We get paid to bring dead hardware out of low orbit, and we build our own kit. To sell the service I need a 1U CubeSat that opens a drag sail by itself after release from the space station. Two a year: one for the bench, one to fly. I want at least 1.1 m² of sail. Radar tracking will tell us whether it worked, so it needn't talk to us or steer.

It leaves from a standard pod, and these numbers aren't ours to change. The rails are 8.5 mm wide with 1 mm edges, on a 100 ± 0.1 mm square, 113.5 mm long. Nothing may stand more than 6 mm beyond the rail planes, and the mass limit is 1.33 kg. The pod has up to 0.7 mm of side play, and its spring puts 47 N on each of two rail ends. Launch is 9 g. Safety wants three separate switches that keep everything dead until it has left the pod, one of them in the return line, and no sail for 30 minutes after that. It has to open in vacuum anywhere from -20 to +30 °C, and draw no more than 7 W at peak. If the first try fails, the second mustn't depend on the same timer or release circuit.

We're a small precision machining shop with two people on this job, and there's no money for moulds or dies. The same two will rehearse the opening and repack the sail on the bench, so hand tools only. Keep the hardware under 20,000 euros a unit, our shop hours included, launch not.

The designer's answer:

The sail sets the size of everything else. At 400 km the drag on 1.25 m² is about 0.5 × 3e-12 kg/m³ × (7,670 m/s)² × 2.2 × 1.25 m² = 0.24 mN, so flight hardly loads it. The real loads are launch, the friction of opening, and gravity on the bench.

I draw the sail as a square frame of 25 µm aluminised polyimide, 1,500 mm outside with a 1,000 mm opening: 1.25 m². A full square of that area needs booms of only about 0.8 m, but it is 559 mm deep from edge to middle, or over twenty pleats of 25 mm. The frame is 250 mm deep and takes ten, which two people can fold by hand. I accept the longer booms. The film weighs 44 g and rolls up between radius 27 and 44.5 mm.

**Getting the film past the rails**

The rails stand at the corners up to 113.5 mm, so a sail opened inside them tears on their ends. The whole pack has to rise first. With the film's lower edge at 68 mm it must climb 45.5 mm. A single sliding tube in this height, with 15 mm of overlap left, gives 37.5 mm and fails. Two nested stages give 75 mm, so I use a hexagonal telescope, 14 and 21 mm across flats, which also stops the pack from turning. It is anodised 7075.

One stainless spring drives it: 1 mm wire, 10 mm mean diameter, 36 coils, 0.24 N/mm. Compressed from 157 to 50 mm it gives 26 N, and at full lift still 8 N, so no latch is needed. Over the lift it gives up about 1.3 J, which would slam the stages into their stops. Each hexagon foot therefore shears damping grease: for the lower stage 30 Pa s × 350 mm² / 0.065 mm = 160 N s/m, for the upper about 250. The last movement is then 8/250 = 0.03 m/s, onto rubber rings.

The order in the pack matters. With the booms on top, their tips would clear the case while the film was still inside it. I put the boom deck lowest and the film above. The case holds the four tips in for 52.5 mm of lift, and by then the film is 7 mm above the rail ends. No separate boom release is needed.

**Booms that drive themselves**

A motor needs power, a driver and a vacuum-rated gearbox, and the price aim has no room for that. Four stainless tape springs, 16 × 0.1 mm, wound together on one hub, push themselves out. Seven turns between radius 24 and 27.5 mm give π × 7 × 51.5 = 1,132 mm of travel, and the tips reach 1,174 mm out. The film's corners lie at 1,061 mm, so ties make up the difference, with 5 mm of slack.

I estimate 0.6 N of push per tape, or 4 × 0.6 × 27.5 = 66 N mm at the hub. At 0.3 m/s the hub turns at 11 rad/s, and a 0.3 mm grease film in it (3.3 N mm s) takes 36 N mm. The other 30 is for rollers, leaves and film. Two dry 30 × 37 × 4 bearings carry the hub. Leaf springs keep the coil tight, and each tape leaves between two PTFE rollers, one waisted so that the tape regains its curve. Until the pack has risen 16 mm, a pin in the base stops the hub from turning.

**Holding 85 N with something that melts**

The pack weighs just over 0.6 kg. I allow 59 N for it at 9 g, which covers 0.67 kg. With the spring, 85 N tries to lift it. A qualified release actuator costs aerospace money and can't be renewed at our bench. Two 0.6 mm polyethylene cords and two wirewound resistors can. Either resistor melts both cords, and each has its own plug, fuse, regulator, timer and transistor switch.

Polyethylene creeps, so a cord tied off solid would go slack. Each pulls instead against a 12.3 N/mm spring compressed by 5.5 mm: 68 N, 136 for the pair. After the bends, at a friction of 0.1, about 110 N reaches the pack. If both cords stretch 1.2 mm, about 86 N is left, which is my limit. A screw in the top cover sets both springs through one slider, and an inset clamps it.

Both resistors are 3.9 ohm, on four AA nickel-metal hydride cells. With 0.3 ohm of leads each draws 4.8²/4.2 = 5.5 W. Their seat is phenolic laminate, because aluminium would carry the heat away from the cords.

**Case, rails and bay**

The 6 mm rule allows 56 mm from the axis. The case takes 55, with a 1.5 mm wall turned from 7075. Beside it the rails are milled out to an angle with 2 mm legs to save mass. That leaves about 30 mm², and 47 N on it is 1.6 MPa. The load stands 2 mm off the angle's centroid, which adds about 47 × 2 × 3.4 / 83 = 4 MPa of bending, so the rail sees under 6 MPa there. At the side switch's notch one rail keeps only 20 mm², with the load 3 mm off its centroid: 47/20 + 47 × 3 × 2.2 / 14 = 25 MPa. The rails' ends and the three long edges that face the pod are rounded to 1 mm. At front and rear, floor and tabs stop 1 mm short of the rail's face to leave the rounding free. At the sides, floor and web reach to 0.3 mm below the face, and the web runs into the rounding.

At two sets a year almost everything of ours is milled or turned from bar, with internal corners a cutter can reach; the telescope's hexagon bores are broached. Springs are coiled and flat strip is cut. Our own parts are of acetal or PTFE only where they slide. The rail frames are hard anodised.

The bay below the canister holds the battery box, one board and the switches. Two sprung plungers in diagonal rail ends and a roller lever at a rail's side work the three deployment switches. The roller stands 2.5 mm proud, to stay pressed across 0.7 mm of play. They lie in series, the side one in the return. A fourth switch keeps the battery off while a ground pin is in. No wire crosses a moving joint. Battery, status switch, checkout and each of the two heaters have a plug that fits nowhere else. The three switch loops share one kind, and work in any order.

**Building and repacking**

The boom deck is built upside down on the top stage, the tapes are wound with a pin spanner, and a screw locks the hub. The film spool and the inner stages follow, then the pack goes down into the case onto the hub's pin. Two M3 screws hold it while the cords are threaded and tensioned. The bay is built on the floor plate, and the two rail frames close round everything in a squaring jig. The hub's lock screw and both hold-down screws come out through the base and must not fly.

**Against the brief**

- Sail, 1.1 m²: met, 1.25 m².
- Mass, 1.33 kg: met on paper, 1,255 g. The 75 g left must cover the board's small parts, which aren't drawn, so the finished satellite is to be weighed.
- Rails: size met as drawn, but for an 11 mm long notch in one face at the side switch's roller; will the pod's operator accept it? The 1 mm edge is met at the ends, which keep a flat 6.5 mm square, and on the three long edges that face the pod; rounding the outer corner alone would leave two of them sharp. The fourth faces the satellite, where web and brackets grow out of it, and stays square. The 100 ± 0.1 mm square depends on the jig and is to be measured.
- 6 mm beyond the rails: met, 5 mm at the case.
- Pod load: met, 25 MPa at worst, at the roller's notch, where 7075-T6 yields at about 500.
- 9 g: met for the hold-down, 110 N against 85, as long as the cords stretch by less than 1.2 mm; their creep is to be tested. The whole satellite is to be shaken.
- Three switches, one in the return: met as drawn, with two at rail ends in the plus line and the side one in the return, if that one holds across the play.
- Side play: to be tested. With 0.7 mm of play the roller is still pressed in by 1.8 mm, and the switch has to hold at that.
- 30 minutes: met on paper, and still to be tested. Set to just that, a fast timer would open the sail too soon, so the main timer is set to 35 minutes and the backup to 45. Each counts on a watch crystal of its own. At -20 °C, 45 K below its best, that is off by 0.034 × 45² = 69 ppm, and by some 20 ppm more as made: 0.2 s in 35 minutes. The timers' circuit isn't drawn here.
- Peak power, 7 W: met on paper. At the rated 4.8 V it is 5.6 W with the timers, and fresh, warm cells at 5 V give 5²/4.2 + 0.1 = 6.05 W. A backup resistor of 3.3 ohm would burn for less time but take 5²/3.6 + 0.1 = 7.04 W, just over the limit, so it is 3.9 ohm too, and its burn lasts 24 s like the main one. The burns are set 10 minutes apart and repeat, so the timers mustn't drift together: both heaters at once would take 2 × 5²/4.2 + 0.1 = 12 W. Two crystals 90 ppm off in opposite ways part by 16 s a day, and the timers' 0.1 W alone empties the 11.8 Wh battery in 5 days, which makes 80 s at most. Draw and drift are still to be tested, the draw with cells straight off the charger. The limit is reached at √(6.9 × 4.2) = 5.4 V; if fresh cells hold more under load, both resistors must be larger.
- Independent second try: met on paper for the timer and for the release circuit from its fuse to its heater. With one regulator, one heater plug and one fuse for both, a single fault there would stop both tries, so each heater's circuit has its own. A shorted heater lead draws about 12 A, 4.8 V through 0.3 ohm of leads and 0.1 of cells. At that its fast 2 A fuse opens well before the shared 3 A time-lag one, which guards the battery's leads. Battery, shared fuse and the switches in series can still stop both tries, and so can the cords and the one lift spring. Whether the electrical part may stay shared is yours to say; if not, the backup needs cells, fuse and switches of its own. The middle 32 mm of the board are free of plugs and have room for the small parts, which the model lists but doesn't draw.
- -20 to +30 °C in vacuum: to be tested. Grease thickens in the cold, and I estimate 2 s for the lift at -20 °C against 0.7 s warm. The heaters may end near 310 °C, and hotter with fresh cells at +30 °C, beside laminate that won't stand that for long. Burns last 24 s at most, but charring has to be looked at; if the seat chars, it must be cut from machinable ceramic instead.
- Boom push against film friction: to be tested, with the booms supported against gravity.
- Hand tools: met for repacking, with hex keys, a screwdriver, a pin spanner and a needle, but renewing the cords means taking the canister off the frame. That is the price of having the heaters underneath.
- Two a year without moulds or dies: met, as our parts are milled, turned, broached, coiled, bent or cut from sheet and strip.
- 20,000 euros: not costed. AA cells, resistors, tape springs in place of a motor, and parts cut from bar serve it, but bought parts and shop hours have to be priced before release.

design.py (build123d, millimetres) builds the pieces and their assembly, and ends with product, the parts list, where each made piece names the folder of its shop programs. Its other words: bodies: what moves as one, the first standing still; joins: how the copies of a body hold; joints: a tree, each at 0 in the pose drawn; after: joints that move first; holds_by: the pair that keeps a setting, or hand, or load; lifted: off the floor for this move; flexible: thin and springy; stops: copies that meet at the end of a range; couples: gears, screws, belts and cables; followers: pushed along until they touch; springs: their two ends; cables: drawn only; order: each copy with the way it comes from, and how far; show: about six seconds of the product at work; bends: pressed aside as the other moves; in_place: wound, tied or threaded where it sits; yearly: how many are made in a year; spec: the ratings, loads, sizes and flows of such a product; tolerances: datums, sizes and fits that matter, by piece. Part 1 of 3:

FILE: design.py
"""A 1U CubeSat whose spring lifts a pack out of its case, so that four tape booms open a drag sail."""

import math

from build123d import *


# ---- Fasteners
CLEAR, SMALL_CLEAR = {2: 2.4, 2.5: 2.9, 3: 3.4}, 2.2  # ISO 273: medium, and fine for M2
PITCH = {2: 0.4, 2.5: 0.45, 3: 0.5}
CAP_HEAD = {2: (3.8, 1.5), 2.5: (4.5, 2), 3: (5.5, 2.5)}  # ISO 4762: head, key
SUNK_HEAD = 2.24  # ISO 10642: head over thread
# Screws without a spring washer are set with thread locker.
WASHERS = {2: (4.3, 0.3, 0.5), 3: (6, 0.5, 0.7)}  # captive: outside, plain and spring washer's thickness
LEAD_IN = 0.3
PLAY = 0.1
PRESS = 0.02
CORNER_R = 1.5
QUARTERS = (0, 90, 180, 270)

# ---- Rail frames: square, length, faces and edge radius to the CubeSat Design Specification, 1U
HALF, RAIL, RAIL_L, RAIL_R = 50, 8.5, 113.5, 1
RAIL_IN = HALF - RAIL
RAIL_LEG = 2
FLOOR_Z, FLOOR_T = 9, 2
BAY_Z = FLOOR_Z + FLOOR_T
WEB_X, WEB_T, WEB_TOP = 49.7, 2.2, 29.5
WINDOW, WINDOW_Z = (45, 11), 19
PILLAR = 7
BOLT_NEAR, BOLT_FAR = 37, 44.5
BRACKET_X, BRACKET_Y, BRACKET_T = 33.5, 48.5, 5
TAB_T = 5
TAB_SCREW = (37.3, -(HALF - RAIL / 2))
END_POCKET = (12.4, 29)
SIDE_POCKET, ROLLER_NOTCH, ROLLER_NOTCH_W = (BAY_Z + TAB_T, 41), (30, 41), 5
PLUNGER_AT, PLUNGER_D, PLUNGER_NECK, PLUNGER_TRAVEL, KEEPER_Z = (HALF - RAIL / 2, 45.5), 4, 2, 2, 4
PLUNGER_PLAY, OVERTRAVEL, PLUNGER_COLLAR, PLUNGER_STEM, STEM_HOLE, PLUNGER_BORE = 0.15, 0.5, 0.7, 2.5, 2.7, 11.6
# Each plunger's spring gives 2.5 N pressed and 0.8 N out; the two also part the satellite from its neighbour in the pod
RETURN_D, RETURN_WIRE, RETURN_COILS, RETURN_FREE = 3.7, 0.35, 4, 6.8

# ---- Case and base
CASE_R, CASE_WALL = 55, 1.5
BORE_R = CASE_R - CASE_WALL
FOOT_Z, BASE_Z, SEAM_Z, RIM_Z = 33, 36, 39, 98
LUG, LUG_T, EAR, EAR_T, LUG_CUT = 49, 5, 47.5, 2, 2.8
# Each frame is pushed home along x into the notches of base, lug and ear. Along y these have 0.14 of room between its two rails, and a squaring jig lines the frames up
NOTCH_X, NOTCH_Y, NOTCH_RELIEF = RAIL_IN - 0.02, RAIL_IN - 0.07, 0.9
EDGE = 0.3
GIRTH_LINE = (0.5, 0.15)  # the fine line round the wall at half its height: width, depth
FOOT_EDGE, FOOT_HEEL = 35, (31.5, 43.5)
SPIGOT_W, SPIGOT_H, BOSS_D, BOSS_H = 2, 1.5, 30, 3
WALL_SCREW_Z, GUIDE_ANGLE = (76, 91), 30
GUIDE_W, GUIDE_T, GUIDE_Z, GUIDE_RAMP = 16, 3, (43, 94.5), 2.1
SPACER_D = 6
SPACER_SPIGOT = (5, 3)

# ---- Lid and top cover
LID_D, LID_T = 106, 3
LID_Z = RIM_Z - LID_T
LID_SCREWS, LID_SCREW_HOLE = [(x, y) for x in (-14.5, 14.5) for y in (-6.8, 6.8)], 6.5  # into the top stage's wall
LID_BOSS_D, LID_BOSS_H, LID_PILOT, LID_RECESS = 44, 2, 1, 27
COVER_H, COVER_SKIN, COVER_LEFT_R, COVER_RIGHT_R, COVER_FRONT, COVER_BACK = 7, 1, 49, 35, -26, 17.5
COVER_SCREWS = [(-38.5, 14), (26.5, 14), (-31.5, -22.5), (21.5, -22.5)]
COVER_HOLE = 10
KEYHOLE_AT, KEYHOLE, KEYHOLE_TAIL = (-4.7, 9), (3.5, 4), (4.7, 1.6)
VENT_X, VENT_W = 2.3, 2.5
INSET_X, INSET_W, INSET_FRONT, INSET_SCREW_Y = -13.5, 10, -6.5, (-2, 13)
CHAMBER, CHANNEL_END = ((-7, -20), (17, 13)), -46
TENSION_Z = RIM_Z + COVER_H / 2
CAP_D, CAP_DROP, CAP_PIN_D, CAP_PIN_R, CAP_PIN_L = 9, 0.8, 1, 3.2, 1

# ---- Hold-down. Each cord is knotted behind a ferrule on a spring of its own, and the screw in the cover's end draws the slider on which both springs stand
# The slider is drawn until a ferrule meets it, which proves the cords at 74 N and beds their knots, and is let back by FERRULE_GAP: 68 N a cord, at the 12.3 N/mm of stainless wire.
# Past the pin and two bends, at a friction of 0.1, 110 N of the 136 hold the pack. Lift spring and a launch at 9 g take 85 N, so the cords may lengthen by 1.2;
# 25 K of cold costs 2 N, and knots 0.7 apart shift 4 N from one cord to the other.
CORD_SPRING_D, CORD_SPRING_WIRE, CORD_SPRING_COILS, CORD_SPRING_FREE, CORD_SPRING_FITTED = 5.8, 1.1, 10, 21.5, 16
CORD_SPRING_Y, CORD_SPRING_Z = 6.5, RIM_Z + (COVER_H - COVER_SKIN) / 2
FERRULE_HEAD, FERRULE_STEM, FERRULE_BORE, FERRULE_HOLE, FERRULE_GAP = (5.6, 1.2), 3.4, 1.6, 1, 0.5
SLIDER, SLIDER_X, SLIDER_LEG, SLIDER_THREAD, SLIDER_HOLE = (3.5, 19, 5.8), -24, (16, 4.2), 5, 1.2  # its crossbar; x is that of the springs' seat
TONGUE, TONGUE_Y = (6.5, 3, 2), 0.9
CLAMP_GAP, CLAMP_HEEL, CLAMP_BRIDGE = 0.3, 2, (9, 4)  # the bridge over the cords: its end in y, and its clear height
CORD_D, CORD_GAP, CORD_FAN, KNOT_D, CORD_PIN = 0.6, 1.6, (-3.4, 1.5), 2, (2.5, 6)
MOUTH_R = 1.5  # the cords fan out over the rounded mouth of the guide's eye, and into those of the slider's holes
CORD_PIN_SPOT_D, CORD_PIN_SPOT_Y = 3, 3.2  # spot face on which the pin's hole starts
CORD_YS = (-CORD_GAP / 2, CORD_GAP / 2)
CORD_BEND_R = (CORD_PIN[0] + CORD_D) / 2
FERRULE_X = SLIDER_X - CORD_SPRING_FITTED

# ---- Telescope and lift spring
STROKE, SLIDE_PLAY = 37.5, 0.18  # 0.13 is left after anodising
STOP_Z = SEAM_Z + BOSS_H
OVERLAP, HEX_L = 15, 10
STAGE_TOP = STOP_Z + OVERLAP + STROKE
# Lift dampers: each stage's hexagon foot shears a film of damping grease, 0.065 thick, on 350 and 530 mm2 of flats: 160 and 250 N s/m, in series nearly six times critical.
# A well in each foot feeds the film both ways, and flats and bores are greased anew at each packing. The grease takes the spring's 1.3 J: the lift lasts 0.7 s (2 s at -20 C)
# and ends at 0.03 m/s, so nothing rebounds, and the spring holds the pack out. With a tenth of the damping 0.09 J arrive; the rings take 0.19 J, and to bring the tips down the 23 to the rim takes 0.25 J.
GREASE_WELL, POST_WELL_D, MID_WELL_D = (4, 6), 17, 25.5  # from and to above the foot; diameters round the post and round the middle stage
POST_BUFFER, MID_BUFFER = 1.5, 2  # FKM rings under the heads
POST_AF, POST_ROUND, POST_HEAD, POST_BORE, POST_FLOOR, POST_SCREW_R, CORD_HOLE = 14, 15.6, 18, 11.4, 6, 4.3, 2.5
MID_AF, MID_ROUND, MID_HEAD = 21, 23.6, 26
SPINDLE_D, STEP_D, FLANGE_D, FLANGE_T, FLANGE_SCREW_R, JOURNAL_D = 30, 32, 48, 3.5, 21.3, 38
CLIP_GROOVE, CLIP_W, CLIP_T, CLIP_WASHER_T = 28.6, 1.6, 1.5, 0.5  # DIN 471, 30 x 1.5
SPRING_D, SPRING_WIRE, SPRING_COILS, SPRING_FREE = 11, 1, 36, 157  # 26 N stowed and 8 N out, under a pack of 6 N
SPRING_Z = SEAM_Z + POST_FLOOR
STEM_D, STEM_BORE, STEM_L, EYE_D = 8.4, 4.5, 45, 4
COLLAR_D, COLLAR_T, COLLAR_FLAT = 11, 2, 4.6  # the cord guide hangs on top of the lid by its collar, which has a flat at the eye
SPRING_FITTED = LID_Z - SPRING_Z

# ---- Boom deck. It lies lowest in the pack, so the case holds the tips in until the film above them has passed the rail ends
DECK_D, DECK_T, DECK_GAP, LOWER_DECK_Z = 100, 3, 17, 42.5
UPPER_DECK_Z = LOWER_DECK_Z + DECK_T + DECK_GAP
FLANGE_Z = UPPER_DECK_Z + DECK_T
TAPE_Z = UPPER_DECK_Z - DECK_GAP / 2
TAPE_W, TAPE_T, TAPE_DEPTH, TAPE_LAY = 16, 0.1, 2, 0.125  # off the coil a tape springs back to a curve of this depth
HUB_R, HUB_FLAT, HUB_LOBE, HUB_H, HUB_BORE = 24, 21.5, 10, 16, 35
TAPE_TURNS = 7  # all run off: the drive ends by itself, and each boom then stands on its root and its two rollers
COIL_R = HUB_R + 4 * TAPE_TURNS * TAPE_LAY
BOOM_TRAVEL = int(math.pi * TAPE_TURNS * (HUB_R + COIL_R))
FLAT_ANGLE = 90 + math.degrees(math.acos(HUB_FLAT / HUB_R))
BEARING_D, BEARING_W, BEARING_SPLIT = 37, 4, 32.5  # 6706: 30 x 37 x 4
BEARING_FLOAT = 0.4  # the lower outer ring is bonded this far off its shoulder, so the hub's waist can't brace the two bearings against each other
HUB_Z = TAPE_Z - HUB_H / 2
CLIP_Z = HUB_Z - CLIP_WASHER_T
# Damper: a film of grease between the hub and the bearing spacer gives 3.3 N mm s, so the booms run at 0.3 m/s and arrive with under 0.01 J
DAMPER_GAP, DAMPER_L = 0.3, 6
# Hub lock: a pin in the base stands through one of the hub's four winding holes, and takes the tapes' 24 N mm in storage and launch. The hub leaves it after 16 of the lift;
# in the 0.2 s until the tips are free its damper lets it turn 90 degrees at most, of the 380 that would bring the coil to the rollers
WINDING_R, WINDING_D, HUB_PIN, HUB_PIN_BOSS = 21.25, 3.4, (2.5, 26), 8
HUB_PIN_ANGLE = FLAT_ANGLE + 136  # 1 degree ahead of its hole's centre, so that the hub bears on it as the tips reach their guides
# On the ground a pin spanner winds the hub; an M2.5 x 20 through another hole locks it to the upper deck, with the tips drawn 1 inside the guides, until it is on the pin.
# Two M3 x 10 through the base then hold the pack down until the cords are rigged. All three screws come out through the base
LOCK_ANGLE, LOCK_ACCESS, STOW_SCREWS = FLAT_ANGLE + 48, 6, [(0, -40), (0, 40)]
ROLLER_D, ROLLER_L, PIN_D, PIN_L, EXIT_X = 7, 16.6, 3, 22, 26
EXIT_ROLLER_D, WAIST_L = 10, 15
GUIDE_ROLLER = (EXIT_X, COIL_R - PLAY - ROLLER_D / 2)
EXIT_ROLLER = (EXIT_X, COIL_R + TAPE_T + PLAY + EXIT_ROLLER_D / 2)
DECK_POST_AT, DECK_POST, DECK_POST_SINK, DECK_SCREW_X, LEAF_SCREW_X = (16.5, 40.5), (10, 6), 0.6, 2, -2
# Four leaves press on the coil and follow it in, with 1.1 N each when it is full and 0.6 N when it is empty
LEAF_W, LEAF_T, LEAF_NOSE, LEAF_PRELOAD = 10, 0.15, 2.5, 20
LEAF_BENDS = ((30, 2), (50, 3))  # root and nose: angle, inner radius
TIP_L, TIP_T, RIVET_D, RIVET_PITCH, TIP_EYE = 11, 3, 2, 8, 1.2
TIP_SLOPE, TIP_LEAD_IN = 30, 4.5  # draws a tip in from the wall when the pack is pressed home
# Each tip has a horn that stands up through the upper deck and the spool's flange. The film's corner tie starts at its eye, 3.5 above the flange, and so passes no notch, slot or rim.
HORN_L, HORN_H, HORN_R, HORN_EYE, HORN_SLOT_W = 4, 11.5, 1, 2, 3.6
TIP_Y = COIL_R - TIP_T / 2
TIP_X = round((BORE_R - GUIDE_T - TIP_T / 2 - TIP_Y * math.sin(math.radians(GUIDE_ANGLE))) / math.cos(math.radians(GUIDE_ANGLE)) - 0.02, 2)
RIVET_X, TAPE_END = TIP_X - 6.2, TIP_X - 3

# ---- Film spool. Its flange closes the bore under the film. Its notches lock it both ways on the tip guides in launch and for the first 28 of the lift,
# and then on the tips' horns until the booms run. They are so wide that a horn is out before its tie has drawn the notch's wall up to it
SPOOL_Z, SPOOL_D, SPOOL_FLANGE, BARREL_D, SPOOL_RECESS = FLANGE_Z + 0.5, LID_D, 2, 54, 50
SPOOL_NOTCH_R, SPOOL_NOTCH_W, SPOOL_NOTCH_ROUND = 45, GUIDE_W + 0.8, 2
BUSH_D, BUSH_L, BUSH_FLANGE_D, BUSH_FLANGE_T, END_PLAY = 42, 7, 46, 1, 0.4
BUSH_BORE = JOURNAL_D + 0.28  # closes by 0.1 when pressed in, and by 0.15 more at -20 C
BUSH_Z = FLANGE_Z + FLANGE_T
SPOOL_TOP = LID_Z - LID_BOSS_H - BUSH_FLANGE_T - END_PLAY
TETHER_Z, TETHER_POCKET, DRILL_POINT = 80.5, (5.5, 1.6), 118
# Sail: a square with a square opening, each side in ten pleats of FILM_H along its edge, with a taped patch and an eyelet at all eight corners.
# Its roll reaches to the horns, and is bound by the corner ties, which are wound on after it; open, ties and tethers have 5 of slack
FILM_SIDE, FILM_OPENING, FILM_R, FILM_H, FILM_ARM, SAIL_SLACK = 1500, 1000, 44.5, 25, 2, 5
TETHER_L = round(FILM_OPENING / math.sqrt(2) - BARREL_D / 2) + SAIL_SLACK
TIE_L = round(TIP_X + BOOM_TRAVEL - FILM_SIDE / math.sqrt(2)) + SAIL_SLACK

# ---- Heater seat. It is open below: the cords come straight down, turn round a pin, and lie over both heaters on their way to a second pin
SEAT_X, SEAT_W, SEAT_H = (-5, 34), 19, 7
SEAT_SCREWS, SEAT_HOLE, SEAT_PIN_L = [(16.8, -6), (16.8, 6)], 6.3, 16
HEATER_D, HEATER_L, HEATER_LEAD, HEATER_SPAN = 3.5, 9, 0.6, 23
HEATER_X, HEATER_Z, ANCHOR_X = (6.2, 11.4), -3.75, 21  # backup, then main; z from the seat's top
CORD_SLOT_X, CORD_SLOT_W, HEATER_POCKET, LEAD_SLOT = (-2.5, 25), 4, (HEATER_D + 0.2, HEATER_L + 1), 1.2
CORD_DIP, CORD_LOW = math.radians(20), HEATER_Z - (HEATER_D + CORD_D) / 2  # each heater turns the cords by the dip, so their springs draw them into both
CORD_TURNS = [x + s * (HEATER_Z - CORD_LOW) * math.tan(CORD_DIP / 2) for x, s in zip(HEATER_X, (-1, 1))]
CORD_KNEE = CORD_LOW + CORD_TURNS[0] * math.tan(CORD_DIP)
SEAT_PINS = [(CORD_BEND_R, CORD_KNEE + CORD_BEND_R * math.tan(math.pi / 4 - CORD_DIP / 2)), (ANCHOR_X, CORD_LOW + (ANCHOR_X - CORD_TURNS[1]) * math.tan(CORD_DIP))]  # x, z

# ---- Subminiature snap switches, measured from midway between their holes
SWITCH_L, SWITCH_T, SWITCH_BACK, SWITCH_NOSE, SWITCH_HOLES = 12.7, 5.1, 2.8, 6.1, 4.8
TERMINAL_PITCH, TERMINAL_L = 4.7, 3.5
PIVOT, LEVER_W, LEVER_T, LEVER_L = (5.3, -7.7), 3.6, 0.4, 20.5
SWITCH_ROLLER_AT, SWITCH_ROLLER_D, SIDE_SWING = (-11.8, -14.8), 4.8, 8  # 2.5 proud of the rail, for a pod with 0.7 of play
STATUS_X, STATUS_TIP, STATUS_SWING = 27, (-15.2, -9.7), 8  # 2.8 of travel at the tip
STATUS_Z = LOWER_DECK_Z + STATUS_TIP[1] - LEVER_T / 2
SAFETY_AT, SAFETY_TIP, SAFETY_SWING, SAFETY_LUG = (-29.6, 26.4), (-6.7, -9.4), 8, (3, 9.5, 14.5)
END_SWITCH_AT, SIDE_SWITCH_AT = (-31.8, 23), (35.3, 24.7)
PLUNGER_L = END_SWITCH_AT[1] + PIVOT[1] - LEVER_T / 2

# ---- Panels and connector: micro-D to MIL-DTL-83513, 15 ways
PANEL_T, PANEL_H = 2, 20
PANEL_FOOT, PANEL_FOOT_X, PANEL_SCREW_IN = (8, 6, 6.5), 26, 4
PANEL_SCREW_Y = RAIL_IN - PANEL_SCREW_IN
KNOB_HOLE = (19.5, 24)
REAR_WINDOWS, REAR_WINDOW = (-10, 10), (17, 13)
MICRO_D_AT, MICRO_D_FLANGE, MICRO_D_SHELL, JACK_PITCH, JACK_H = (-5.3, 15.2), (23.5, 7.6, 2.4), (12.3, 4.7, 4.7), 18.16, 4.7
MICRO_D_BODY, MICRO_D_CUTOUT, CUTOUT_R = (13.97, 6.86, 3.6), (14.4, 7.4), 1  # the cut-out is open to the floor

# ---- Battery: IEC HR6 (AA) cells
CELL_D, CELL_L, LINK_T, LINK_W, INSULATOR_T, INSULATOR = 14.5, 50.4, 0.3, 5, 1, (54, 15)
PAD_T, PAD_SQUEEZED, CELL_END_PLAY = 1.5, 1, 0.4
BOX_WALL, BOX_FLOOR, BOX_W, BOX_CORNER = 2, 1, 68.6, 2
BOX_L, BOX_H = CELL_L + CELL_END_PLAY + 2 * (LINK_T + INSULATOR_T + BOX_WALL), BOX_FLOOR + CELL_D + PAD_SQUEEZED
BOX_X = -WEB_X + WEB_T + BOX_L / 2
BOX_ROOM = 4 * CELL_D + 0.4
BOX_FEET = [(x, y) for x in (-17, 17) for y in (-31.7, 31.7)]
BOX_LID_SCREWS = [(x, y) for x in (-9, 9) for y in (-31.7, 31.7)]
BOX_LID_T, BOX_LID_L, BOX_LID_W, CELL_TAB_L = 2, 26, 70, 13
CELL_Z = BAY_Z + BOX_FLOOR + CELL_D / 2
WEB_SCREW_Y, WEB_SCREW_Z = 31.5, WINDOW_Z

# ---- Timer board
BOARD, BOARD_T, BOARD_X, BOARD_LIFT, BOARD_SPACER_D = (33, 66), 1.6, 29.5, 2.4, 5
BOARD_HOLES = [(x, y) for x in (-13, 13) for y in (-29.5, 29.5)]
BOARD_TOP = BAY_Z + BOARD_LIFT + BOARD_T
PLUG_PITCH, PLUG_H, PLUG_AMPS = {"XH": 2.5, "PH": 2}, {"XH": 9.8, "PH": 8}, {"XH": 3, "PH": 2}  # JST series
HEADER = {"XH": (4.9, 5.75, 7), "PH": (3.9, 4.5, 6)}  # length beyond the end pins, width, height
# Battery, status switch, main heater (four-way), backup heater (three-way) and checkout each have a plug that fits no other header. Only the three switch loops are alike: they lie in series, and work in any order
PLUG_KINDS = {"Battery plug": ("XH", 3), "Two-way plug": ("XH", 2), "Status plug": ("PH", 2), "Four-way plug": ("PH", 4), "Three-way plug": ("PH", 3), "Checkout plug": ("PH", 5)}  # series, ways
PLUGS = {"J1": ("Battery plug", -10, 22), "J2": ("Two-way plug", -10, -17.5), "J3": ("Two-way plug", 10, -22), "J4": ("Two-way plug", 10, 22),
         "J5": ("Four-way plug", 0, -16), "J6": ("Status plug", 0, 28.5), "J7": ("Checkout plug", 1, -28.5), "J8": ("Three-way plug", 0, -22)}  # kind, x, y
FLOOR_POCKETS, FLOOR_POCKET, FLOOR_POCKET_T = [(x, y) for x in (-30, 0, 30) for y in (-13.5, 13.5)], (26, 23), 0.8
FOIL_T, FLOOR_FOIL_W = 0.1, 54

UP = (Align.CENTER, Align.CENTER, Align.MIN)
DOWN = (Align.CENTER, Align.CENTER, Align.MAX)


def turned_by(point, angle):
    """The point turned about the z axis."""
    c, s = math.cos(math.radians(angle)), math.sin(math.radians(angle))
    return (point[0] * c - point[1] * s, point[0] * s + point[1] * c, *point[2:])


def circle_of(radius, count, start=0):
    return [turned_by((radius, 0), start + k * 360 / count) for k in range(count)]


def corners(x, y):
    return [(-x, -y), (-x, y), (x, -y), (x, y)]


def broken(points):
    """A closed outline in which a third number chamfers that corner."""
    out = []
    for k, (r, z, *size) in enumerate(points):
        if not size:
            out.append((r, z))
            continue
        for other in (points[k - 1], points[(k + 1) % len(points)]):
            share = size[0] / math.dist((r, z), other[:2])
            out.append((r + (other[0] - r) * share, z + (other[1] - z) * share))
    return out


def half_section(points):
    """The half section of a turned piece, as radius and height."""
    with BuildSketch(Plane.XZ) as sketch:
        Polygon(*broken(points), align=None)
    return sketch.sketch


def tube_section(outside, bore, length, edge=LEAD_IN):
    return [(bore / 2, 0, edge), (outside / 2, 0, edge), (outside / 2, length, edge), (bore / 2, length, edge)]


def hexagon(flats, z=0, radius=0):
    """A hexagon with two flats square to x."""
    with BuildSketch(Plane.XY.offset(z)) as sketch:
        RegularPolygon(flats / 2, 6, major_radius=False, rotation=30)
        if radius:
            fillet(sketch.vertices(), radius)
    return sketch.sketch


def lugged(reach, z=0):
    """The case's circle with four corner lugs, each notched for its rail."""
    with BuildSketch(Plane.XY.offset(z)) as sketch:
        Polygon((0, 0), (reach, 0), (reach, NOTCH_Y - LUG_CUT), (reach - LUG_CUT, NOTCH_Y), (NOTCH_X, NOTCH_Y), (NOTCH_X, reach - LUG_CUT), (NOTCH_X - LUG_CUT, reach), (0, reach), align=None)
        mirror(about=Plane.YZ)
        mirror(about=Plane.XZ)
        Circle(CASE_R)
        with Locations(*corners(NOTCH_X + NOTCH_RELIEF, NOTCH_Y + NOTCH_RELIEF)):
            Circle(CORNER_R, mode=Mode.SUBTRACT)
    return sketch.sketch


def sunk(d):
    """Hole and countersink radius for an ISO 10642 screw."""
    return dict(radius=CLEAR[d] / 2, counter_sink_radius=SUNK_HEAD * d / 2, counter_sink_angle=90)


def facing(at, way):
    return Location(Plane(origin=at, z_dir=way))


EAR_SCREWS = corners(BOLT_NEAR, BOLT_FAR)
THROUGH_BOLTS = corners(BOLT_FAR, BOLT_NEAR)
TAB_SCREWS = [TAB_SCREW, turned_by(TAB_SCREW, 180)]
PANEL_SCREWS = corners(PANEL_FOOT_X, PANEL_SCREW_Y)
POST_SCREWS = circle_of(POST_SCREW_R, 3, 90)
FLANGE_SCREWS = circle_of(FLANGE_SCREW_R, 4, 45)
DECK_SCREWS = [turned_by((DECK_POST_AT[0] + DECK_SCREW_X, DECK_POST_AT[1]), a) for a in QUARTERS]
WINDING_HOLES, LOCK_AT, HUB_PIN_AT = circle_of(WINDING_R, 4, 45), turned_by((WINDING_R, 0), LOCK_ANGLE), turned_by((WINDING_R, 0), HUB_PIN_ANGLE)
GUIDE_ROLLERS = [turned_by(GUIDE_ROLLER, a) for a in QUARTERS]
EXIT_ROLLERS = [turned_by(EXIT_ROLLER, a) for a in QUARTERS]
ROLLER_PINS = GUIDE_ROLLERS + EXIT_ROLLERS
INSET_SCREWS = [(INSET_X, y) for y in INSET_SCREW_Y]
END_SWITCH_HOLES = [(END_SWITCH_AT[0] + s * SWITCH_HOLES / 2, END_SWITCH_AT[1]) for s in (-1, 1)]
SIDE_SWITCH_HOLES = [(SIDE_SWITCH_AT[0], SIDE_SWITCH_AT[1] + s * SWITCH_HOLES / 2) for s in (-1, 1)]
JACK_HOLES = [(MICRO_D_AT[0] + s * JACK_PITCH / 2, MICRO_D_AT[1]) for s in (-1, 1)]
STATUS_HOLES = [STATUS_X + s * SWITCH_HOLES / 2 for s in (-1, 1)]
SAFETY_HOLES = [SAFETY_AT[1] + s * SWITCH_HOLES / 2 for s in (-1, 1)]
SAFETY_X = KNOB_HOLE[0] - SWITCH_T / 2
LUG_HOLES = [(SAFETY_X, z - BAY_Z, -RAIL_IN - SAFETY_AT[0]) for z in SAFETY_HOLES]


# ======== Frame and bay


def rail_frame(battery_side):
    """Two rails and their web, standing at +x of the rail square's centre."""
    inner = Plane.YZ.offset(RAIL_IN)
    bracket_z = RIM_Z - EAR_T - BRACKET_T
    pocket_w = RAIL - RAIL_LEG
    pocket_y = RAIL_IN + pocket_w / 2
    with BuildPart() as frame:
        with BuildSketch():
            with Locations(*[(HALF - RAIL / 2, s * (HALF - RAIL / 2)) for s in (-1, 1)]):
                Rectangle(RAIL, RAIL)
        extrude(amount=RAIL_L)
        # all edges are rounded but the long one toward the satellite
        fillet([e for e in frame.edges() if e.center().X + abs(e.center().Y) > 2 * RAIL_IN + PLAY], RAIL_R)
        # the rails are thinned to an angle beside the case
        with BuildSketch(inner):
            with Locations(*[(s * (pocket_y - CORNER_R), (SEAM_Z + LUG_T + bracket_z) / 2) for s in (-1, 1)]):
                RectangleRounded(pocket_w + 2 * CORNER_R, bracket_z - SEAM_Z - LUG_T, CORNER_R)
            with Locations((pocket_y, sum(END_POCKET) / 2)):
                RectangleRounded(pocket_w, END_POCKET[1] - END_POCKET[0], CORNER_R)
            if not battery_side:
                with Locations((CORNER_R - pocket_y, sum(SIDE_POCKET) / 2)):
                    RectangleRounded(pocket_w + 2 * CORNER_R, SIDE_POCKET[1] - SIDE_POCKET[0], CORNER_R)
        extrude(amount=pocket_w, mode=Mode.SUBTRACT)
        # web, with a pillar at each end for the through bolts
        with BuildSketch(Plane.XY.offset(BAY_Z)):
            with Locations((WEB_X - WEB_T / 2, 0)):
                Rectangle(WEB_T, 2 * RAIL_IN)
            with Locations((HALF - RAIL_LEG, 0)):  # runs into the rails' rounded edges
                Rectangle(WEB_X - HALF + RAIL_LEG, 2 * RAIL_IN + RAIL_R, align=(Align.MIN, Align.CENTER))
            with Locations(*[((WEB_X + RAIL_IN) / 2, s * (RAIL_IN - PILLAR / 2)) for s in (-1, 1)]):
                Rectangle(WEB_X - RAIL_IN, PILLAR)
            with Locations((BOLT_FAR, -BOLT_NEAR), (BOLT_FAR, BOLT_NEAR)):
                Circle(CLEAR[3] / 2, mode=Mode.SUBTRACT)
        extrude(amount=WEB_TOP - BAY_Z)
        # brackets under the case's ears
        with BuildSketch(Plane.XY.offset(bracket_z)):
            with Locations(*[((BRACKET_X + RAIL_IN) / 2, s * (BRACKET_Y + RAIL_IN) / 2) for s in (-1, 1)]):
                Rectangle(RAIL_IN - BRACKET_X, BRACKET_Y - RAIL_IN)
            Circle(CASE_R + EDGE, mode=Mode.SUBTRACT)
            with Locations((BOLT_NEAR, -BOLT_FAR), (BOLT_NEAR, BOLT_FAR)):
                Circle(3 / 2, mode=Mode.SUBTRACT)
        extrude(amount=BRACKET_T)
        # tab for the floor
        with BuildSketch(Plane.XY.offset(BAY_Z)):
            with Locations(((BRACKET_X + RAIL_IN) / 2, TAB_SCREW[1] + RAIL_R / 2)):
                Rectangle(RAIL_IN - BRACKET_X, RAIL - RAIL_R)
            with Locations(TAB_SCREW):
                Circle(3 / 2, mode=Mode.SUBTRACT)
        extrude(amount=TAB_T)
        # bore of the rail-end plunger and its keeper screw
        with Locations(facing((*PLUNGER_AT, 0), (0, 0, -1))):
            CounterSinkHole(PLUNGER_D / 2, PLUNGER_D / 2 + LEAD_IN, PLUNGER_BORE, 90)
            Hole(STEM_HOLE / 2, END_POCKET[0] + CORNER_R)
        with Locations(facing((RAIL_IN, PLUNGER_AT[1], KEEPER_Z), (-1, 0, 0))):
            Hole(2 / 2, PLUNGER_AT[0] - RAIL_IN)
        with BuildSketch(Plane.YZ.offset(HALF)):
            if battery_side:
                with Locations((0, WINDOW_Z)):
                    RectangleRounded(*WINDOW, CORNER_R)
                with Locations((-WEB_SCREW_Y, WEB_SCREW_Z), (WEB_SCREW_Y, WEB_SCREW_Z)):
                    Circle(CLEAR[3] / 2)
            else:
                with Locations((-RAIL_IN, sum(ROLLER_NOTCH) / 2)):
                    RectangleRounded(2 * ROLLER_NOTCH_W, ROLLER_NOTCH[1] - ROLLER_NOTCH[0], CORNER_R)
        extrude(amount=WEB_X - WEB_T - HALF, mode=Mode.SUBTRACT)
    return frame.part


def make_left_rail_frame():
    return rail_frame(battery_side=True)


def make_right_rail_frame():
    return rail_frame(battery_side=False)


FLOOR_SUNK = PANEL_SCREWS + [(BOX_X + x, y) for x, y in BOX_FEET]
FLOOR_TAPPED = [(BOARD_X + x, y) for x, y in BOARD_HOLES]


def make_floor():
    with BuildPart() as floor:
        with BuildSketch():
            Rectangle(2 * WEB_X, 2 * (RAIL_IN - PLAY))
            with PolarLocations(0, 2):
                with Locations((BRACKET_X, RAIL_R - HALF)):
                    Rectangle(RAIL_IN - PLAY - BRACKET_X, HALF, align=Align.MIN)
            with PolarLocations(0, 2):  # relief for the rail's corner
                with Locations((RAIL_IN + CORNER_R - PLAY, PLAY - RAIL_IN)):
                    Circle(CORNER_R, mode=Mode.SUBTRACT)
        extrude(amount=FLOOR_T)
        with BuildSketch(Plane.XY.offset(FLOOR_T)):
            with Locations(*FLOOR_POCKETS):
                RectangleRounded(*FLOOR_POCKET, 5)
        extrude(amount=-FLOOR_POCKET_T, mode=Mode.SUBTRACT)
        for d, places in ((CLEAR[3], THROUGH_BOLTS + TAB_SCREWS), (2, FLOOR_TAPPED)):
            with Locations(*places):
                Hole(d / 2)
        with Locations(*[facing((x, y, 0), (0, 0, -1)) for x, y in FLOOR_SUNK]):
            CounterSinkHole(**sunk(2.5))
    return floor.part


def on_panel(places):
    """Places on a panel, measured from its lower edge."""
    return [(x, z - BAY_Z) for x, z in places]


def panel(front):
    """Lies face up: x across, y up from the floor, its two feet below."""
    with BuildPart() as strip:
        with BuildSketch():
            Rectangle(2 * (RAIL_IN - PLAY), PANEL_H, align=(Align.CENTER, Align.MIN))
            with Locations(*on_panel(END_SWITCH_HOLES + (SIDE_SWITCH_HOLES + JACK_HOLES) * front)):
                Circle(2 / 2, mode=Mode.SUBTRACT)
            if front:
                with Locations(*on_panel([KNOB_HOLE])):
                    Circle(3 / 2, mode=Mode.SUBTRACT)
                with Locations((MICRO_D_AT[0], 0)):
                    RectangleRounded(MICRO_D_CUTOUT[0], 2 * (MICRO_D_AT[1] - BAY_Z) + MICRO_D_CUTOUT[1], CUTOUT_R, mode=Mode.SUBTRACT)
            else:
                with Locations(*[(x, PANEL_H / 2) for x in REAR_WINDOWS]):
                    RectangleRounded(*REAR_WINDOW, 3, mode=Mode.SUBTRACT)
        extrude(amount=-PANEL_T)
        with Locations((-PANEL_FOOT_X, 0), (PANEL_FOOT_X, 0)):
            Box(*PANEL_FOOT, align=(Align.CENTER, Align.MIN, Align.MAX))
        with Locations(*[facing((s * PANEL_FOOT_X, 0, -PANEL_SCREW_IN), (0, -1, 0)) for s in (-1, 1)]):
            Hole(2.5 / 2, PANEL_FOOT[1])
        if front:  # lug for the safety switch
            with Locations((SAFETY_X, PANEL_H)):
                Box(*SAFETY_LUG, align=Align.MAX)
            with Locations(*[facing(at, (1, 0, 0)) for at in LUG_HOLES]):
                Hole(2 / 2, SAFETY_LUG[0])
    return strip.part


def make_front_panel():
    return panel(front=True)


def make_rear_panel():
    return panel(front=False)


NECK = (KEEPER_Z - 1 - OVERTRAVEL, KEEPER_Z + 1 + PLUNGER_TRAVEL)
PLUNGER_R, RETURN_Z = (PLUNGER_D - PLUNGER_PLAY) / 2, NECK[1] + PLUNGER_COLLAR
RETURN_FITTED = round(PLUNGER_BORE - RETURN_Z, 1)
PLUNGER_SECTION = [(0, 0), (PLUNGER_R, 0, LEAD_IN), (PLUNGER_R, NECK[0]), (PLUNGER_NECK / 2, NECK[0]), (PLUNGER_NECK / 2, NECK[1]), (PLUNGER_R, NECK[1]), (PLUNGER_R, RETURN_Z),
                   (PLUNGER_STEM / 2, RETURN_Z), (PLUNGER_STEM / 2, PLUNGER_L, LEAD_IN), (0, PLUNGER_L)]


def make_plunger():
    with BuildPart() as plunger:
        revolve(half_section(PLUNGER_SECTION))
    return plunger.part


def make_plunger_spring():
    with BuildPart() as spring:
        Cylinder(RETURN_D / 2, RETURN_FITTED, align=UP)
        Hole(RETURN_D / 2 - RETURN_WIRE)
    return spring.part


SPACER_H, SPACER_SPIGOT_R = FOOT_Z - WEB_TOP, (SPACER_SPIGOT[0] + 0.03) / 2
SPACER_L = SPACER_H + SPACER_SPIGOT[1]
CANISTER_SPACER_SECTION = [(CLEAR[3] / 2, 0, 0.2), (SPACER_D / 2, 0, 0.4), (SPACER_D / 2, SPACER_H), (SPACER_SPIGOT_R, SPACER_H), (SPACER_SPIGOT_R, SPACER_L, LEAD_IN), (CLEAR[3] / 2, SPACER_L, 0.2)]
BOARD_SPACER_SECTION = tube_section(BOARD_SPACER_D, CLEAR[2], BOARD_LIFT, 0.2)


def make_canister_spacer():
    """Its spigot is pressed into a foot of the base."""
    with BuildPart() as spacer:
        revolve(half_section(CANISTER_SPACER_SECTION))
    return spacer.part


def make_board_spacer():
    with BuildPart() as spacer:
        revolve(half_section(BOARD_SPACER_SECTION))
    return spacer.part


BOX_HOLE = 7.5


def make_battery_box():
    with BuildPart() as box:
        Box(BOX_L, BOX_W, BOX_H, align=UP)
        with BuildSketch(Plane.XY.offset(BOX_FLOOR)):
            RectangleRounded(BOX_L - 2 * BOX_WALL, BOX_ROOM, BOX_CORNER)
        extrude(amount=BOX_H, mode=Mode.SUBTRACT)
        with Locations(*[(x, y, BOX_H) for x, y in BOX_LID_SCREWS], *[facing((x, y, 0), (0, 0, -1)) for x, y in BOX_FEET]):
            Hole(2.5 / 2, BOX_HOLE)
        with Locations(*[facing((-BOX_L / 2, s * WEB_SCREW_Y, WEB_SCREW_Z - BAY_Z), (-1, 0, 0)) for s in (-1, 1)]):
            Hole(3 / 2, BOX_HOLE)
    return box.part


def make_battery_lid():
    with BuildPart() as lid:
        with BuildSketch():
            RectangleRounded(BOX_LID_L, BOX_LID_W, 2)
            with Locations(*BOX_LID_SCREWS):
                Circle(CLEAR[2.5] / 2, mode=Mode.SUBTRACT)
        extrude(amount=BOX_LID_T)
    return lid.part


def make_cell_pad():
    """Drawn as cut; the lid squeezes it by a third."""
    with BuildPart() as pad:
        with BuildSketch():
            RectangleRounded(BOX_LID_L, 4 * CELL_D - 1, 2)
        extrude(amount=PAD_T)
    return pad.part


def make_cell_link():
    with BuildPart() as link:
        with BuildSketch():
            SlotCenterToCenter(CELL_D, LINK_W)
        extrude(amount=LINK_T)
    return link.part


def make_cell_tab():
    with BuildPart() as tab:
        with BuildSketch():
            SlotOverall(CELL_TAB_L, LINK_W, rotation=90)
            with Locations((0, CELL_TAB_L / 2 - 2)):
                Circle(0.7, mode=Mode.SUBTRACT)
        extrude(amount=LINK_T)
    return tab.part


def make_cell_insulator():
    with BuildPart() as sheet:
        with BuildSketch():
            RectangleRounded(*INSULATOR, 1)
        extrude(amount=INSULATOR_T)
    return sheet.part


def make_timer_board():
    with BuildPart() as board:
        with BuildSketch():
            Rectangle(*BOARD)
            with Locations(*BOARD_HOLES):
                Circle(SMALL_CLEAR / 2, mode=Mode.SUBTRACT)
        extrude(amount=BOARD_T)
    return board.part


# ======== Canister, fixed pieces

STATUS_WINDOW, STATUS_WINDOW_X = (26, SWITCH_T + 1.9), STATUS_X + 4  # passes the switch with its lever
STATUS_Y = SEAT_W / 2 + SWITCH_T / 2


def make_base():
    thick = SEAM_Z - BASE_Z
    with BuildPart() as base:
        extrude(lugged(LUG), amount=thick)
        with BuildSketch() as feet:
            with PolarLocations(0, 4):
                Polygon(FOOT_HEEL[::-1], (LUG, FOOT_EDGE), (LUG, LUG), (FOOT_EDGE, LUG), FOOT_HEEL, align=None)
            add(lugged(LUG), mode=Mode.INTERSECT)
        extrude(amount=FOOT_Z - BASE_Z)
        # spigot for the case, boss and socket for the telescope, and a lobe for the hub's lock pin
        spigot = BORE_R - PLAY / 2
        revolve(half_section([(spigot - SPIGOT_W, thick), (spigot, thick), (spigot, thick + SPIGOT_H, LEAD_IN), (spigot - SPIGOT_W, thick + SPIGOT_H)]))
        with BuildSketch(Plane.XY.offset(thick)) as boss:
            Circle(BOSS_D / 2)
            with PolarLocations(WINDING_R / 2, 1, HUB_PIN_ANGLE):
                SlotCenterToCenter(WINDING_R, HUB_PIN_BOSS)
            fillet([v for v in boss.vertices() if BOSS_D / 2 + PLAY > math.hypot(v.X, v.Y) and math.dist((v.X, v.Y), HUB_PIN_AT) < BOSS_D / 2], HUB_PIN_BOSS / 2)
        extrude(amount=BOSS_H)
        extrude(hexagon(POST_AF, thick, CORNER_R), amount=BOSS_H, mode=Mode.SUBTRACT)
        with BuildSketch():
            with Locations((STATUS_WINDOW_X, STATUS_Y)):
                RectangleRounded(*STATUS_WINDOW, CORNER_R)
        extrude(amount=thick, mode=Mode.SUBTRACT)
        for d, places in ((CORD_HOLE, [(0, 0)]), (2.5, SEAT_SCREWS), (SPACER_SPIGOT[0], THROUGH_BOLTS), (CLEAR[3], STOW_SCREWS), (LOCK_ACCESS, [LOCK_AT]), (HUB_PIN[0] - PRESS, [HUB_PIN_AT])):
            with Locations(*places):
                Hole(d / 2)
        with Locations(*[facing((x, y, 0), (0, 0, -1)) for x, y in POST_SCREWS]):
            CounterSinkHole(depth=thick, **sunk(2.5))
        with Locations(*[facing((x, y, FOOT_Z - BASE_Z), (0, 0, -1)) for x, y in EAR_SCREWS]):
            CounterSinkHole(**sunk(3))
    return base.part


CASE_H = RIM_Z - SEAM_Z
WALL_HOLES = [(GUIDE_ANGLE + a, z) for a in QUARTERS for z in WALL_SCREW_Z]


def make_case():
    with BuildPart() as case:
        Cylinder(CASE_R, CASE_H, align=UP)
        extrude(lugged(LUG), amount=LUG_T)
        extrude(lugged(EAR, CASE_H - EAR_T), amount=EAR_T)
        chamfer(case.edges().group_by(Axis.Z)[0] + case.edges().group_by(Axis.Z)[-1], EDGE)
        Hole(BORE_R)
        with BuildSketch(Plane.XZ):
            with Locations((CASE_R, CASE_H / 2)):
                Rectangle(2 * GIRTH_LINE[1], GIRTH_LINE[0])
        revolve(mode=Mode.SUBTRACT)
        chamfer([e for e in case.edges().filter_by(GeomType.CIRCLE) if abs(e.radius - BORE_R) < 0.01], LEAD_IN)
        with Locations(*[(x, y, LUG_T) for x, y in EAR_SCREWS + THROUGH_BOLTS]):
            Hole(3 / 2, LUG_T)
        with Locations(*[(x, y, CASE_H) for x, y in EAR_SCREWS]):
            Hole(CLEAR[3] / 2, EAR_T)
        with Locations(*[facing(turned_by((CASE_R, 0, z - SEAM_Z), a), turned_by((1, 0, 0), a)) for a, z in WALL_HOLES]):
            Hole(CLEAR[2] / 2, 2 * CASE_WALL)
    return case.part


GUIDE_L = GUIDE_Z[1] - GUIDE_Z[0]
GUIDE_HOLES = [(z - GUIDE_Z[0], 0) for z in WALL_SCREW_Z]


def make_tip_guide():
    """The strip on which a boom's tip slides up; it lies on its sliding face, and its back fits the bore."""
    with BuildPart() as guide:
        with BuildSketch(Plane.YZ):
            with Locations((0, GUIDE_T - BORE_R)):
                Circle(BORE_R)
            Rectangle(GUIDE_W, GUIDE_T + 1, align=(Align.CENTER, Align.MIN), mode=Mode.INTERSECT)
        extrude(amount=GUIDE_L)
        chamfer(guide.edges().group_by(Axis.Z)[0].sort_by(Axis.X)[-1], GUIDE_RAMP)
        with Locations(*GUIDE_HOLES):
            Hole(2 / 2)
    return guide.part


def buffer_neck(length, across, buffer):
    """A tube's neck for its buffer: diameter, and the heights at which it starts and meets the head."""
    head = length - (OVERLAP - HEX_L - buffer)
    return across - 0.2, head - buffer - 0.2, head


def shank_and_head(length, shank, neck, head):
    d, low, high = neck
    return [(shank / 2, low), (d / 2, low), (d / 2, high), ((head - SLIDE_PLAY) / 2, high, LEAD_IN), ((head - SLIDE_PLAY) / 2, length, LEAD_IN)]


def grease_well(across, d):
    """The well in a hexagon foot, from the top down."""
    return [(across / 2, GREASE_WELL[1]), (d / 2, GREASE_WELL[1]), (d / 2, GREASE_WELL[0]), (across / 2, GREASE_WELL[0])]


POST_L = STAGE_TOP - SEAM_Z
POST_NECK = buffer_neck(POST_L, POST_AF, POST_BUFFER)
POST_SECTION = [(CORD_HOLE / 2, 0), (POST_ROUND / 2, 0, 0.8), *shank_and_head(POST_L, POST_ROUND, POST_NECK, POST_HEAD), (POST_BORE / 2, POST_L, 0.5), (POST_BORE / 2, POST_FLOOR), (CORD_HOLE / 2, POST_FLOOR)]


def flats(across, length):
    """What is milled off a round shank to leave its hexagon."""
    with BuildPart() as waste:
        Cylinder(across, length, align=UP)
        extrude(hexagon(across), amount=length, mode=Mode.SUBTRACT)
    return waste.part


def make_telescope_post():
    with BuildPart() as post:
        revolve(half_section(POST_SECTION))
        add(flats(POST_AF - SLIDE_PLAY, POST_NECK[1]), mode=Mode.SUBTRACT)
        with Locations(*[(x, y, POST_FLOOR) for x, y in POST_SCREWS]):
            Hole(2.5 / 2, POST_FLOOR)
    return post.part


STAGE_L = STAGE_TOP - STOP_Z
MID_NECK = buffer_neck(STAGE_L, MID_AF, MID_BUFFER)
MIDDLE_SECTION = [(POST_AF / 2, 0), (MID_ROUND / 2, 0, 1), *shank_and_head(STAGE_L, MID_ROUND, MID_NECK, MID_HEAD), (POST_HEAD / 2, STAGE_L, LEAD_IN), (POST_HEAD / 2, HEX_L), (POST_AF / 2, HEX_L, 0.2),
                  *grease_well(POST_AF, POST_WELL_D)]


def make_middle_stage():
    with BuildPart() as stage:
        revolve(half_section(MIDDLE_SECTION))
        add(flats(MID_AF - SLIDE_PLAY, MID_NECK[1]), mode=Mode.SUBTRACT)
        extrude(hexagon(POST_AF), amount=HEX_L, mode=Mode.SUBTRACT)
    return stage.part


JOURNAL_R, BEARING_SEAT_R, FOOT_R = (JOURNAL_D - PLAY) / 2, (SPINDLE_D + 0.01) / 2, (SPINDLE_D - PLAY) / 2
TOP_STAGE_L, FLANGE_FOOT, STEP_FOOT, GROOVE_TOP = (z - STOP_Z for z in (LID_Z - LID_BOSS_H + LID_PILOT, FLANGE_Z, HUB_Z + HUB_H, CLIP_Z))

TOP_STAGE_SECTION = [(MID_AF / 2, 0), (FOOT_R, 0, LEAD_IN), (FOOT_R, GROOVE_TOP - CLIP_W), (CLIP_GROOVE / 2, GROOVE_TOP - CLIP_W), (CLIP_GROOVE / 2, GROOVE_TOP), (BEARING_SEAT_R, GROOVE_TOP),
                     (BEARING_SEAT_R, STEP_FOOT), (STEP_D / 2 - 0.02, STEP_FOOT, 0.2), (STEP_D / 2 - 0.02, FLANGE_FOOT), (FLANGE_D / 2, FLANGE_FOOT, LEAD_IN), (FLANGE_D / 2, FLANGE_FOOT + FLANGE_T, LEAD_IN),
                     (JOURNAL_R, FLANGE_FOOT + FLANGE_T), (JOURNAL_R, TOP_STAGE_L, LEAD_IN), (MID_HEAD / 2, TOP_STAGE_L, LEAD_IN), (MID_HEAD / 2, HEX_L), (MID_AF / 2, HEX_L, 0.2),
                     *grease_well(MID_AF, MID_WELL_D)]


def make_top_stage():
    """From its foot: the hub's bearing seat, the flange for the upper deck, and the spool's journal, whose end carries the lid."""
    with BuildPart() as stage:
        revolve(half_section(TOP_STAGE_SECTION))
        extrude(hexagon(MID_AF), amount=HEX_L, mode=Mode.SUBTRACT)
        with Locations(*[(x, y, FLANGE_FOOT + FLANGE_T) for x, y in FLANGE_SCREWS]):
            Hole(2.5 / 2, FLANGE_T)
        with Locations(*[(x, y, TOP_STAGE_L) for x, y in LID_SCREWS]):
            Hole(2.5 / 2, LID_SCREW_HOLE)
    return stage.part


def make_lift_spring():
    with BuildPart() as spring:
        Cylinder(SPRING_D / 2, SPRING_FITTED, align=UP)
        Hole(SPRING_D / 2 - SPRING_WIRE)
    return spring.part


def make_heater_seat():
    """Hangs from the base: its top is z = 0, and the cords come down at its origin."""
    with BuildPart() as seat:
        with Locations((SEAT_X[0], 0)):
            Box(SEAT_X[1] - SEAT_X[0], SEAT_W, SEAT_H, align=(Align.MIN, Align.CENTER, Align.MAX))
        with BuildSketch():
            with Locations((sum(CORD_SLOT_X) / 2, 0)):
                SlotOverall(CORD_SLOT_X[1] - CORD_SLOT_X[0], CORD_SLOT_W)
        extrude(amount=-SEAT_H, mode=Mode.SUBTRACT)
        with BuildSketch(Plane.XY.offset(HEATER_Z + HEATER_D / 2)):
            with Locations(*[(x, 0) for x in HEATER_X]):
                RectangleRounded(*HEATER_POCKET, 1)
        extrude(amount=-SEAT_H, mode=Mode.SUBTRACT)
        with Locations(*[(x, 0, HEATER_Z + HEATER_LEAD / 2) for x in HEATER_X]):
            Box(LEAD_SLOT, SEAT_W, SEAT_H, align=DOWN, mode=Mode.SUBTRACT)
        with Locations(*[facing((x, 0, z), (0, 1, 0)) for x, z in SEAT_PINS]):
            Hole((CORD_PIN[0] - PRESS) / 2)
        with Locations(*[facing((x, y, -SEAT_H), (0, 0, -1)) for x, y in SEAT_SCREWS]):
            CounterSinkHole(**sunk(2.5))
        with Locations(*[facing((x, SEAT_W / 2, STATUS_Z - BASE_Z), (0, 1, 0)) for x in STATUS_HOLES]):
            Hole(2 / 2, SEAT_HOLE)
    return seat.part


# ======== Canister, the pack that rises


def make_lower_deck():
    """A ring that leaves the hub's face free for winding."""
    with BuildPart() as deck:
        Cylinder(DECK_D / 2, DECK_T, align=UP)
        Hole(HUB_R)
        with Locations(*[(x, y, DECK_T) for x, y in ROLLER_PINS]):
            CounterSinkHole((PIN_D + PLAY) / 2, PIN_D / 2 + LEAD_IN, counter_sink_angle=90)
        with Locations(*STOW_SCREWS):
            Hole(3 / 2)
        with Locations(*[facing((x, y, 0), (0, 0, -1)) for x, y in DECK_SCREWS]):
            CounterSinkHole(**sunk(3))
    return deck.part


def make_upper_deck():
    with BuildPart() as deck:
        with BuildSketch():
            Circle(DECK_D / 2)
            with PolarLocations(0, 4):  # slots that steady the tips' horns
                with Locations((TIP_X + TIP_T / 2 - HORN_L + 10, TIP_Y)):
                    SlotCenterToCenter(20, HORN_SLOT_W, mode=Mode.SUBTRACT)
        extrude(amount=DECK_T)
        with BuildSketch():
            with PolarLocations(0, 4):
                with Locations(DECK_POST_AT):
                    RectangleRounded(DECK_POST[0] + PLAY, DECK_POST[1] + PLAY, CORNER_R)
        extrude(amount=DECK_POST_SINK, mode=Mode.SUBTRACT)
        with Locations((0, 0, DECK_T)):
            CounterSinkHole(STEP_D / 2, STEP_D / 2 + LEAD_IN, counter_sink_angle=90)
        with Locations(*[facing((x, y, 0), (0, 0, -1)) for x, y in ROLLER_PINS]):
            CounterSinkHole((PIN_D - PRESS) / 2, PIN_D / 2 + LEAD_IN, counter_sink_angle=90)
        with Locations(*[facing((x, y, 0), (0, 0, -1)) for x, y in FLANGE_SCREWS]):
            CounterSinkHole(**sunk(2.5))
        with Locations(*[(x, y, DECK_T) for x, y in DECK_SCREWS]):
            CounterSinkHole(**sunk(3))
        with Locations(LOCK_AT):
            Hole(2.5 / 2)
    return deck.part


DECK_POST_L = DECK_GAP + DECK_POST_SINK
LEAF_SCREW_AT = (LEAF_SCREW_X, -DECK_POST[1] / 2, DECK_GAP / 2)


def make_deck_post():
    """Spaces the decks and carries a pressure leaf; its pocket in the upper deck keeps it from turning."""
    with BuildPart() as post:
        with BuildSketch():
            RectangleRounded(*DECK_POST, CORNER_R)
            with Locations((DECK_SCREW_X, 0)):
                Circle(3 / 2, mode=Mode.SUBTRACT)
        extrude(amount=DECK_POST_L)
        with Locations(facing(LEAF_SCREW_AT, (0, -1, 0))):
            Hole(2 / 2)
    return post.part


LEAF_AT, LEAF_ROOT = (DECK_POST_AT[0] + DECK_POST[0] / 2, DECK_POST_AT[1] - DECK_POST[1] / 2), DECK_POST[0]
LEAF_HOLE_X = DECK_POST[0] / 2 - LEAF_SCREW_X


def leaf_centres(arm):
    """Centres of the leaf's two bends, as x and z, for a straight arm of that length between them."""
    (angle, root_r), (_, nose_r) = LEAF_BENDS
    root = Vector(LEAF_ROOT, root_r + LEAF_T)
    return root, root + Vector(arm, -root_r - LEAF_T - nose_r).rotate(Axis.Z, angle)


def leaf_arm():
    """The length of arm that lays the nose on the full coil."""
    along, aside, _ = (Vector(LEAF_AT) - leaf_centres(0)[1]).rotate(Axis.Z, -LEAF_BENDS[0][0])
    return round(along - math.sqrt((COIL_R + TAPE_T + LEAF_BENDS[1][1] + LEAF_T) ** 2 - aside ** 2), 2)


def make_pressure_leaf():
    """Lies on its root: x along it, z toward the coil. Drawn as it sits; free, its root bend is LEAF_PRELOAD further."""
    (angle, root_r), (turn, nose_r) = LEAF_BENDS
    root, nose = leaf_centres(leaf_arm())
    with BuildPart() as leaf:
        with BuildSketch(Plane.XZ):
            with BuildLine():
                ends = []
                for t in (0, LEAF_T):
                    first = CenterArc(root, root_r + LEAF_T - t, -90, angle)
                    second = CenterArc(nose, nose_r + t, 90 + angle, -turn)
                    Line((0, t), first @ 0)
                    Line(first @ 1, second @ 0)
                    ends.append(PolarLine(second @ 1, LEAF_NOSE, angle - turn) @ 1)
                Line((0, 0), (0, LEAF_T))
                Line(*ends)
            make_face()
        extrude(amount=LEAF_W / 2, both=True)
        with Locations((LEAF_HOLE_X, 0)):
            Hole(SMALL_CLEAR / 2)
    return leaf.part


ROLLER_SECTION = tube_section(ROLLER_D, PIN_D + PLAY, ROLLER_L)


def make_guide_roller():
    with BuildPart() as roller:
        revolve(half_section(ROLLER_SECTION))
    return roller.part


WAIST_R = (WAIST_L ** 2 / 4 + TAPE_DEPTH ** 2) / (2 * TAPE_DEPTH)
EXIT_ROLLER_SECTION = [((PIN_D + PLAY) / 2, 0, LEAD_IN), (EXIT_ROLLER_D / 2, 0), (EXIT_ROLLER_D / 2, ROLLER_L), ((PIN_D + PLAY) / 2, ROLLER_L)]


def make_exit_roller():
    """Its rims guide the tape's edges; its waist lets the tape take its curve, and so its stiffness, before it leaves."""
    with BuildPart() as roller:
        revolve(half_section(EXIT_ROLLER_SECTION))
        with BuildSketch(Plane.XZ):
            with Locations((EXIT_ROLLER_D / 2 - TAPE_DEPTH + WAIST_R, ROLLER_L / 2)):
                Circle(WAIST_R)
        revolve(mode=Mode.SUBTRACT)
    return roller.part


HUB_SEAT_R = (BEARING_D + 0.02) / 2  # a slip fit for retaining compound: a press would take the thin bearings' play
HUB_SECTION = [(HUB_SEAT_R, 0, LEAD_IN), (HUB_R, 0, LEAD_IN), (HUB_R, HUB_H, LEAD_IN), (HUB_SEAT_R, HUB_H, LEAD_IN), (HUB_SEAT_R, HUB_H - BEARING_W), (HUB_BORE / 2, HUB_H - BEARING_W),
               (HUB_BORE / 2, BEARING_W + BEARING_FLOAT), (HUB_SEAT_R, BEARING_W + BEARING_FLOAT)]


def make_boom_hub():
    """Each tape's root is screwed to a flat, whose rounded edges ease the tape onto the drum."""
    with BuildPart() as hub:
        revolve(half_section(HUB_SECTION))
        with BuildSketch() as lobes:
            Circle(HUB_R)
            Rectangle(2 * HUB_FLAT, 2 * HUB_FLAT, mode=Mode.INTERSECT)
            fillet(lobes.vertices(), HUB_LOBE)
        extrude(amount=HUB_H, mode=Mode.INTERSECT)
        with Locations(*[facing((x, y, HUB_H / 2), (x, y, 0)) for x, y in circle_of(HUB_FLAT, 4)]):
            Hole(2 / 2, HUB_FLAT - HUB_BORE / 2 + 1)
        with Locations(*WINDING_HOLES):
            Hole(WINDING_D / 2)
    return hub.part


BEARING_SPACER_L, BEARING_SPACER_BORE, DRUM_R = HUB_H - 2 * BEARING_W, SPINDLE_D - 0.05, HUB_BORE / 2 - DAMPER_GAP
WELL = (BEARING_SPACER_L - DAMPER_L) / 2  # keeps the grease off the bearings
BEARING_SPACER_SECTION = [(BEARING_SPACER_BORE / 2, 0, LEAD_IN), (STEP_D / 2, 0), (STEP_D / 2, WELL), (DRUM_R, WELL, 0.2), (DRUM_R, WELL + DAMPER_L, 0.2), (STEP_D / 2, WELL + DAMPER_L),
                          (STEP_D / 2, BEARING_SPACER_L), (BEARING_SPACER_BORE / 2, BEARING_SPACER_L, LEAD_IN)]


def make_bearing_spacer():
    """Stands between the inner rings, and is longer than the hub's waist; its drum is the damper's fixed face. It is pressed on warm, at 120 C."""
    with BuildPart() as spacer:
        revolve(half_section(BEARING_SPACER_SECTION))
    return spacer.part


def make_clip_washer():
    """Keeps the circlip off the outer ring."""
    with BuildPart() as washer:
        Cylinder(BEARING_SPLIT / 2 - PLAY, CLIP_WASHER_T, align=UP)
        Hole(SPINDLE_D / 2 + PLAY)
    return washer.part


TIP_HOLES = [(RIVET_X - TIP_X, s * RIVET_PITCH / 2) for s in (-1, 1)]
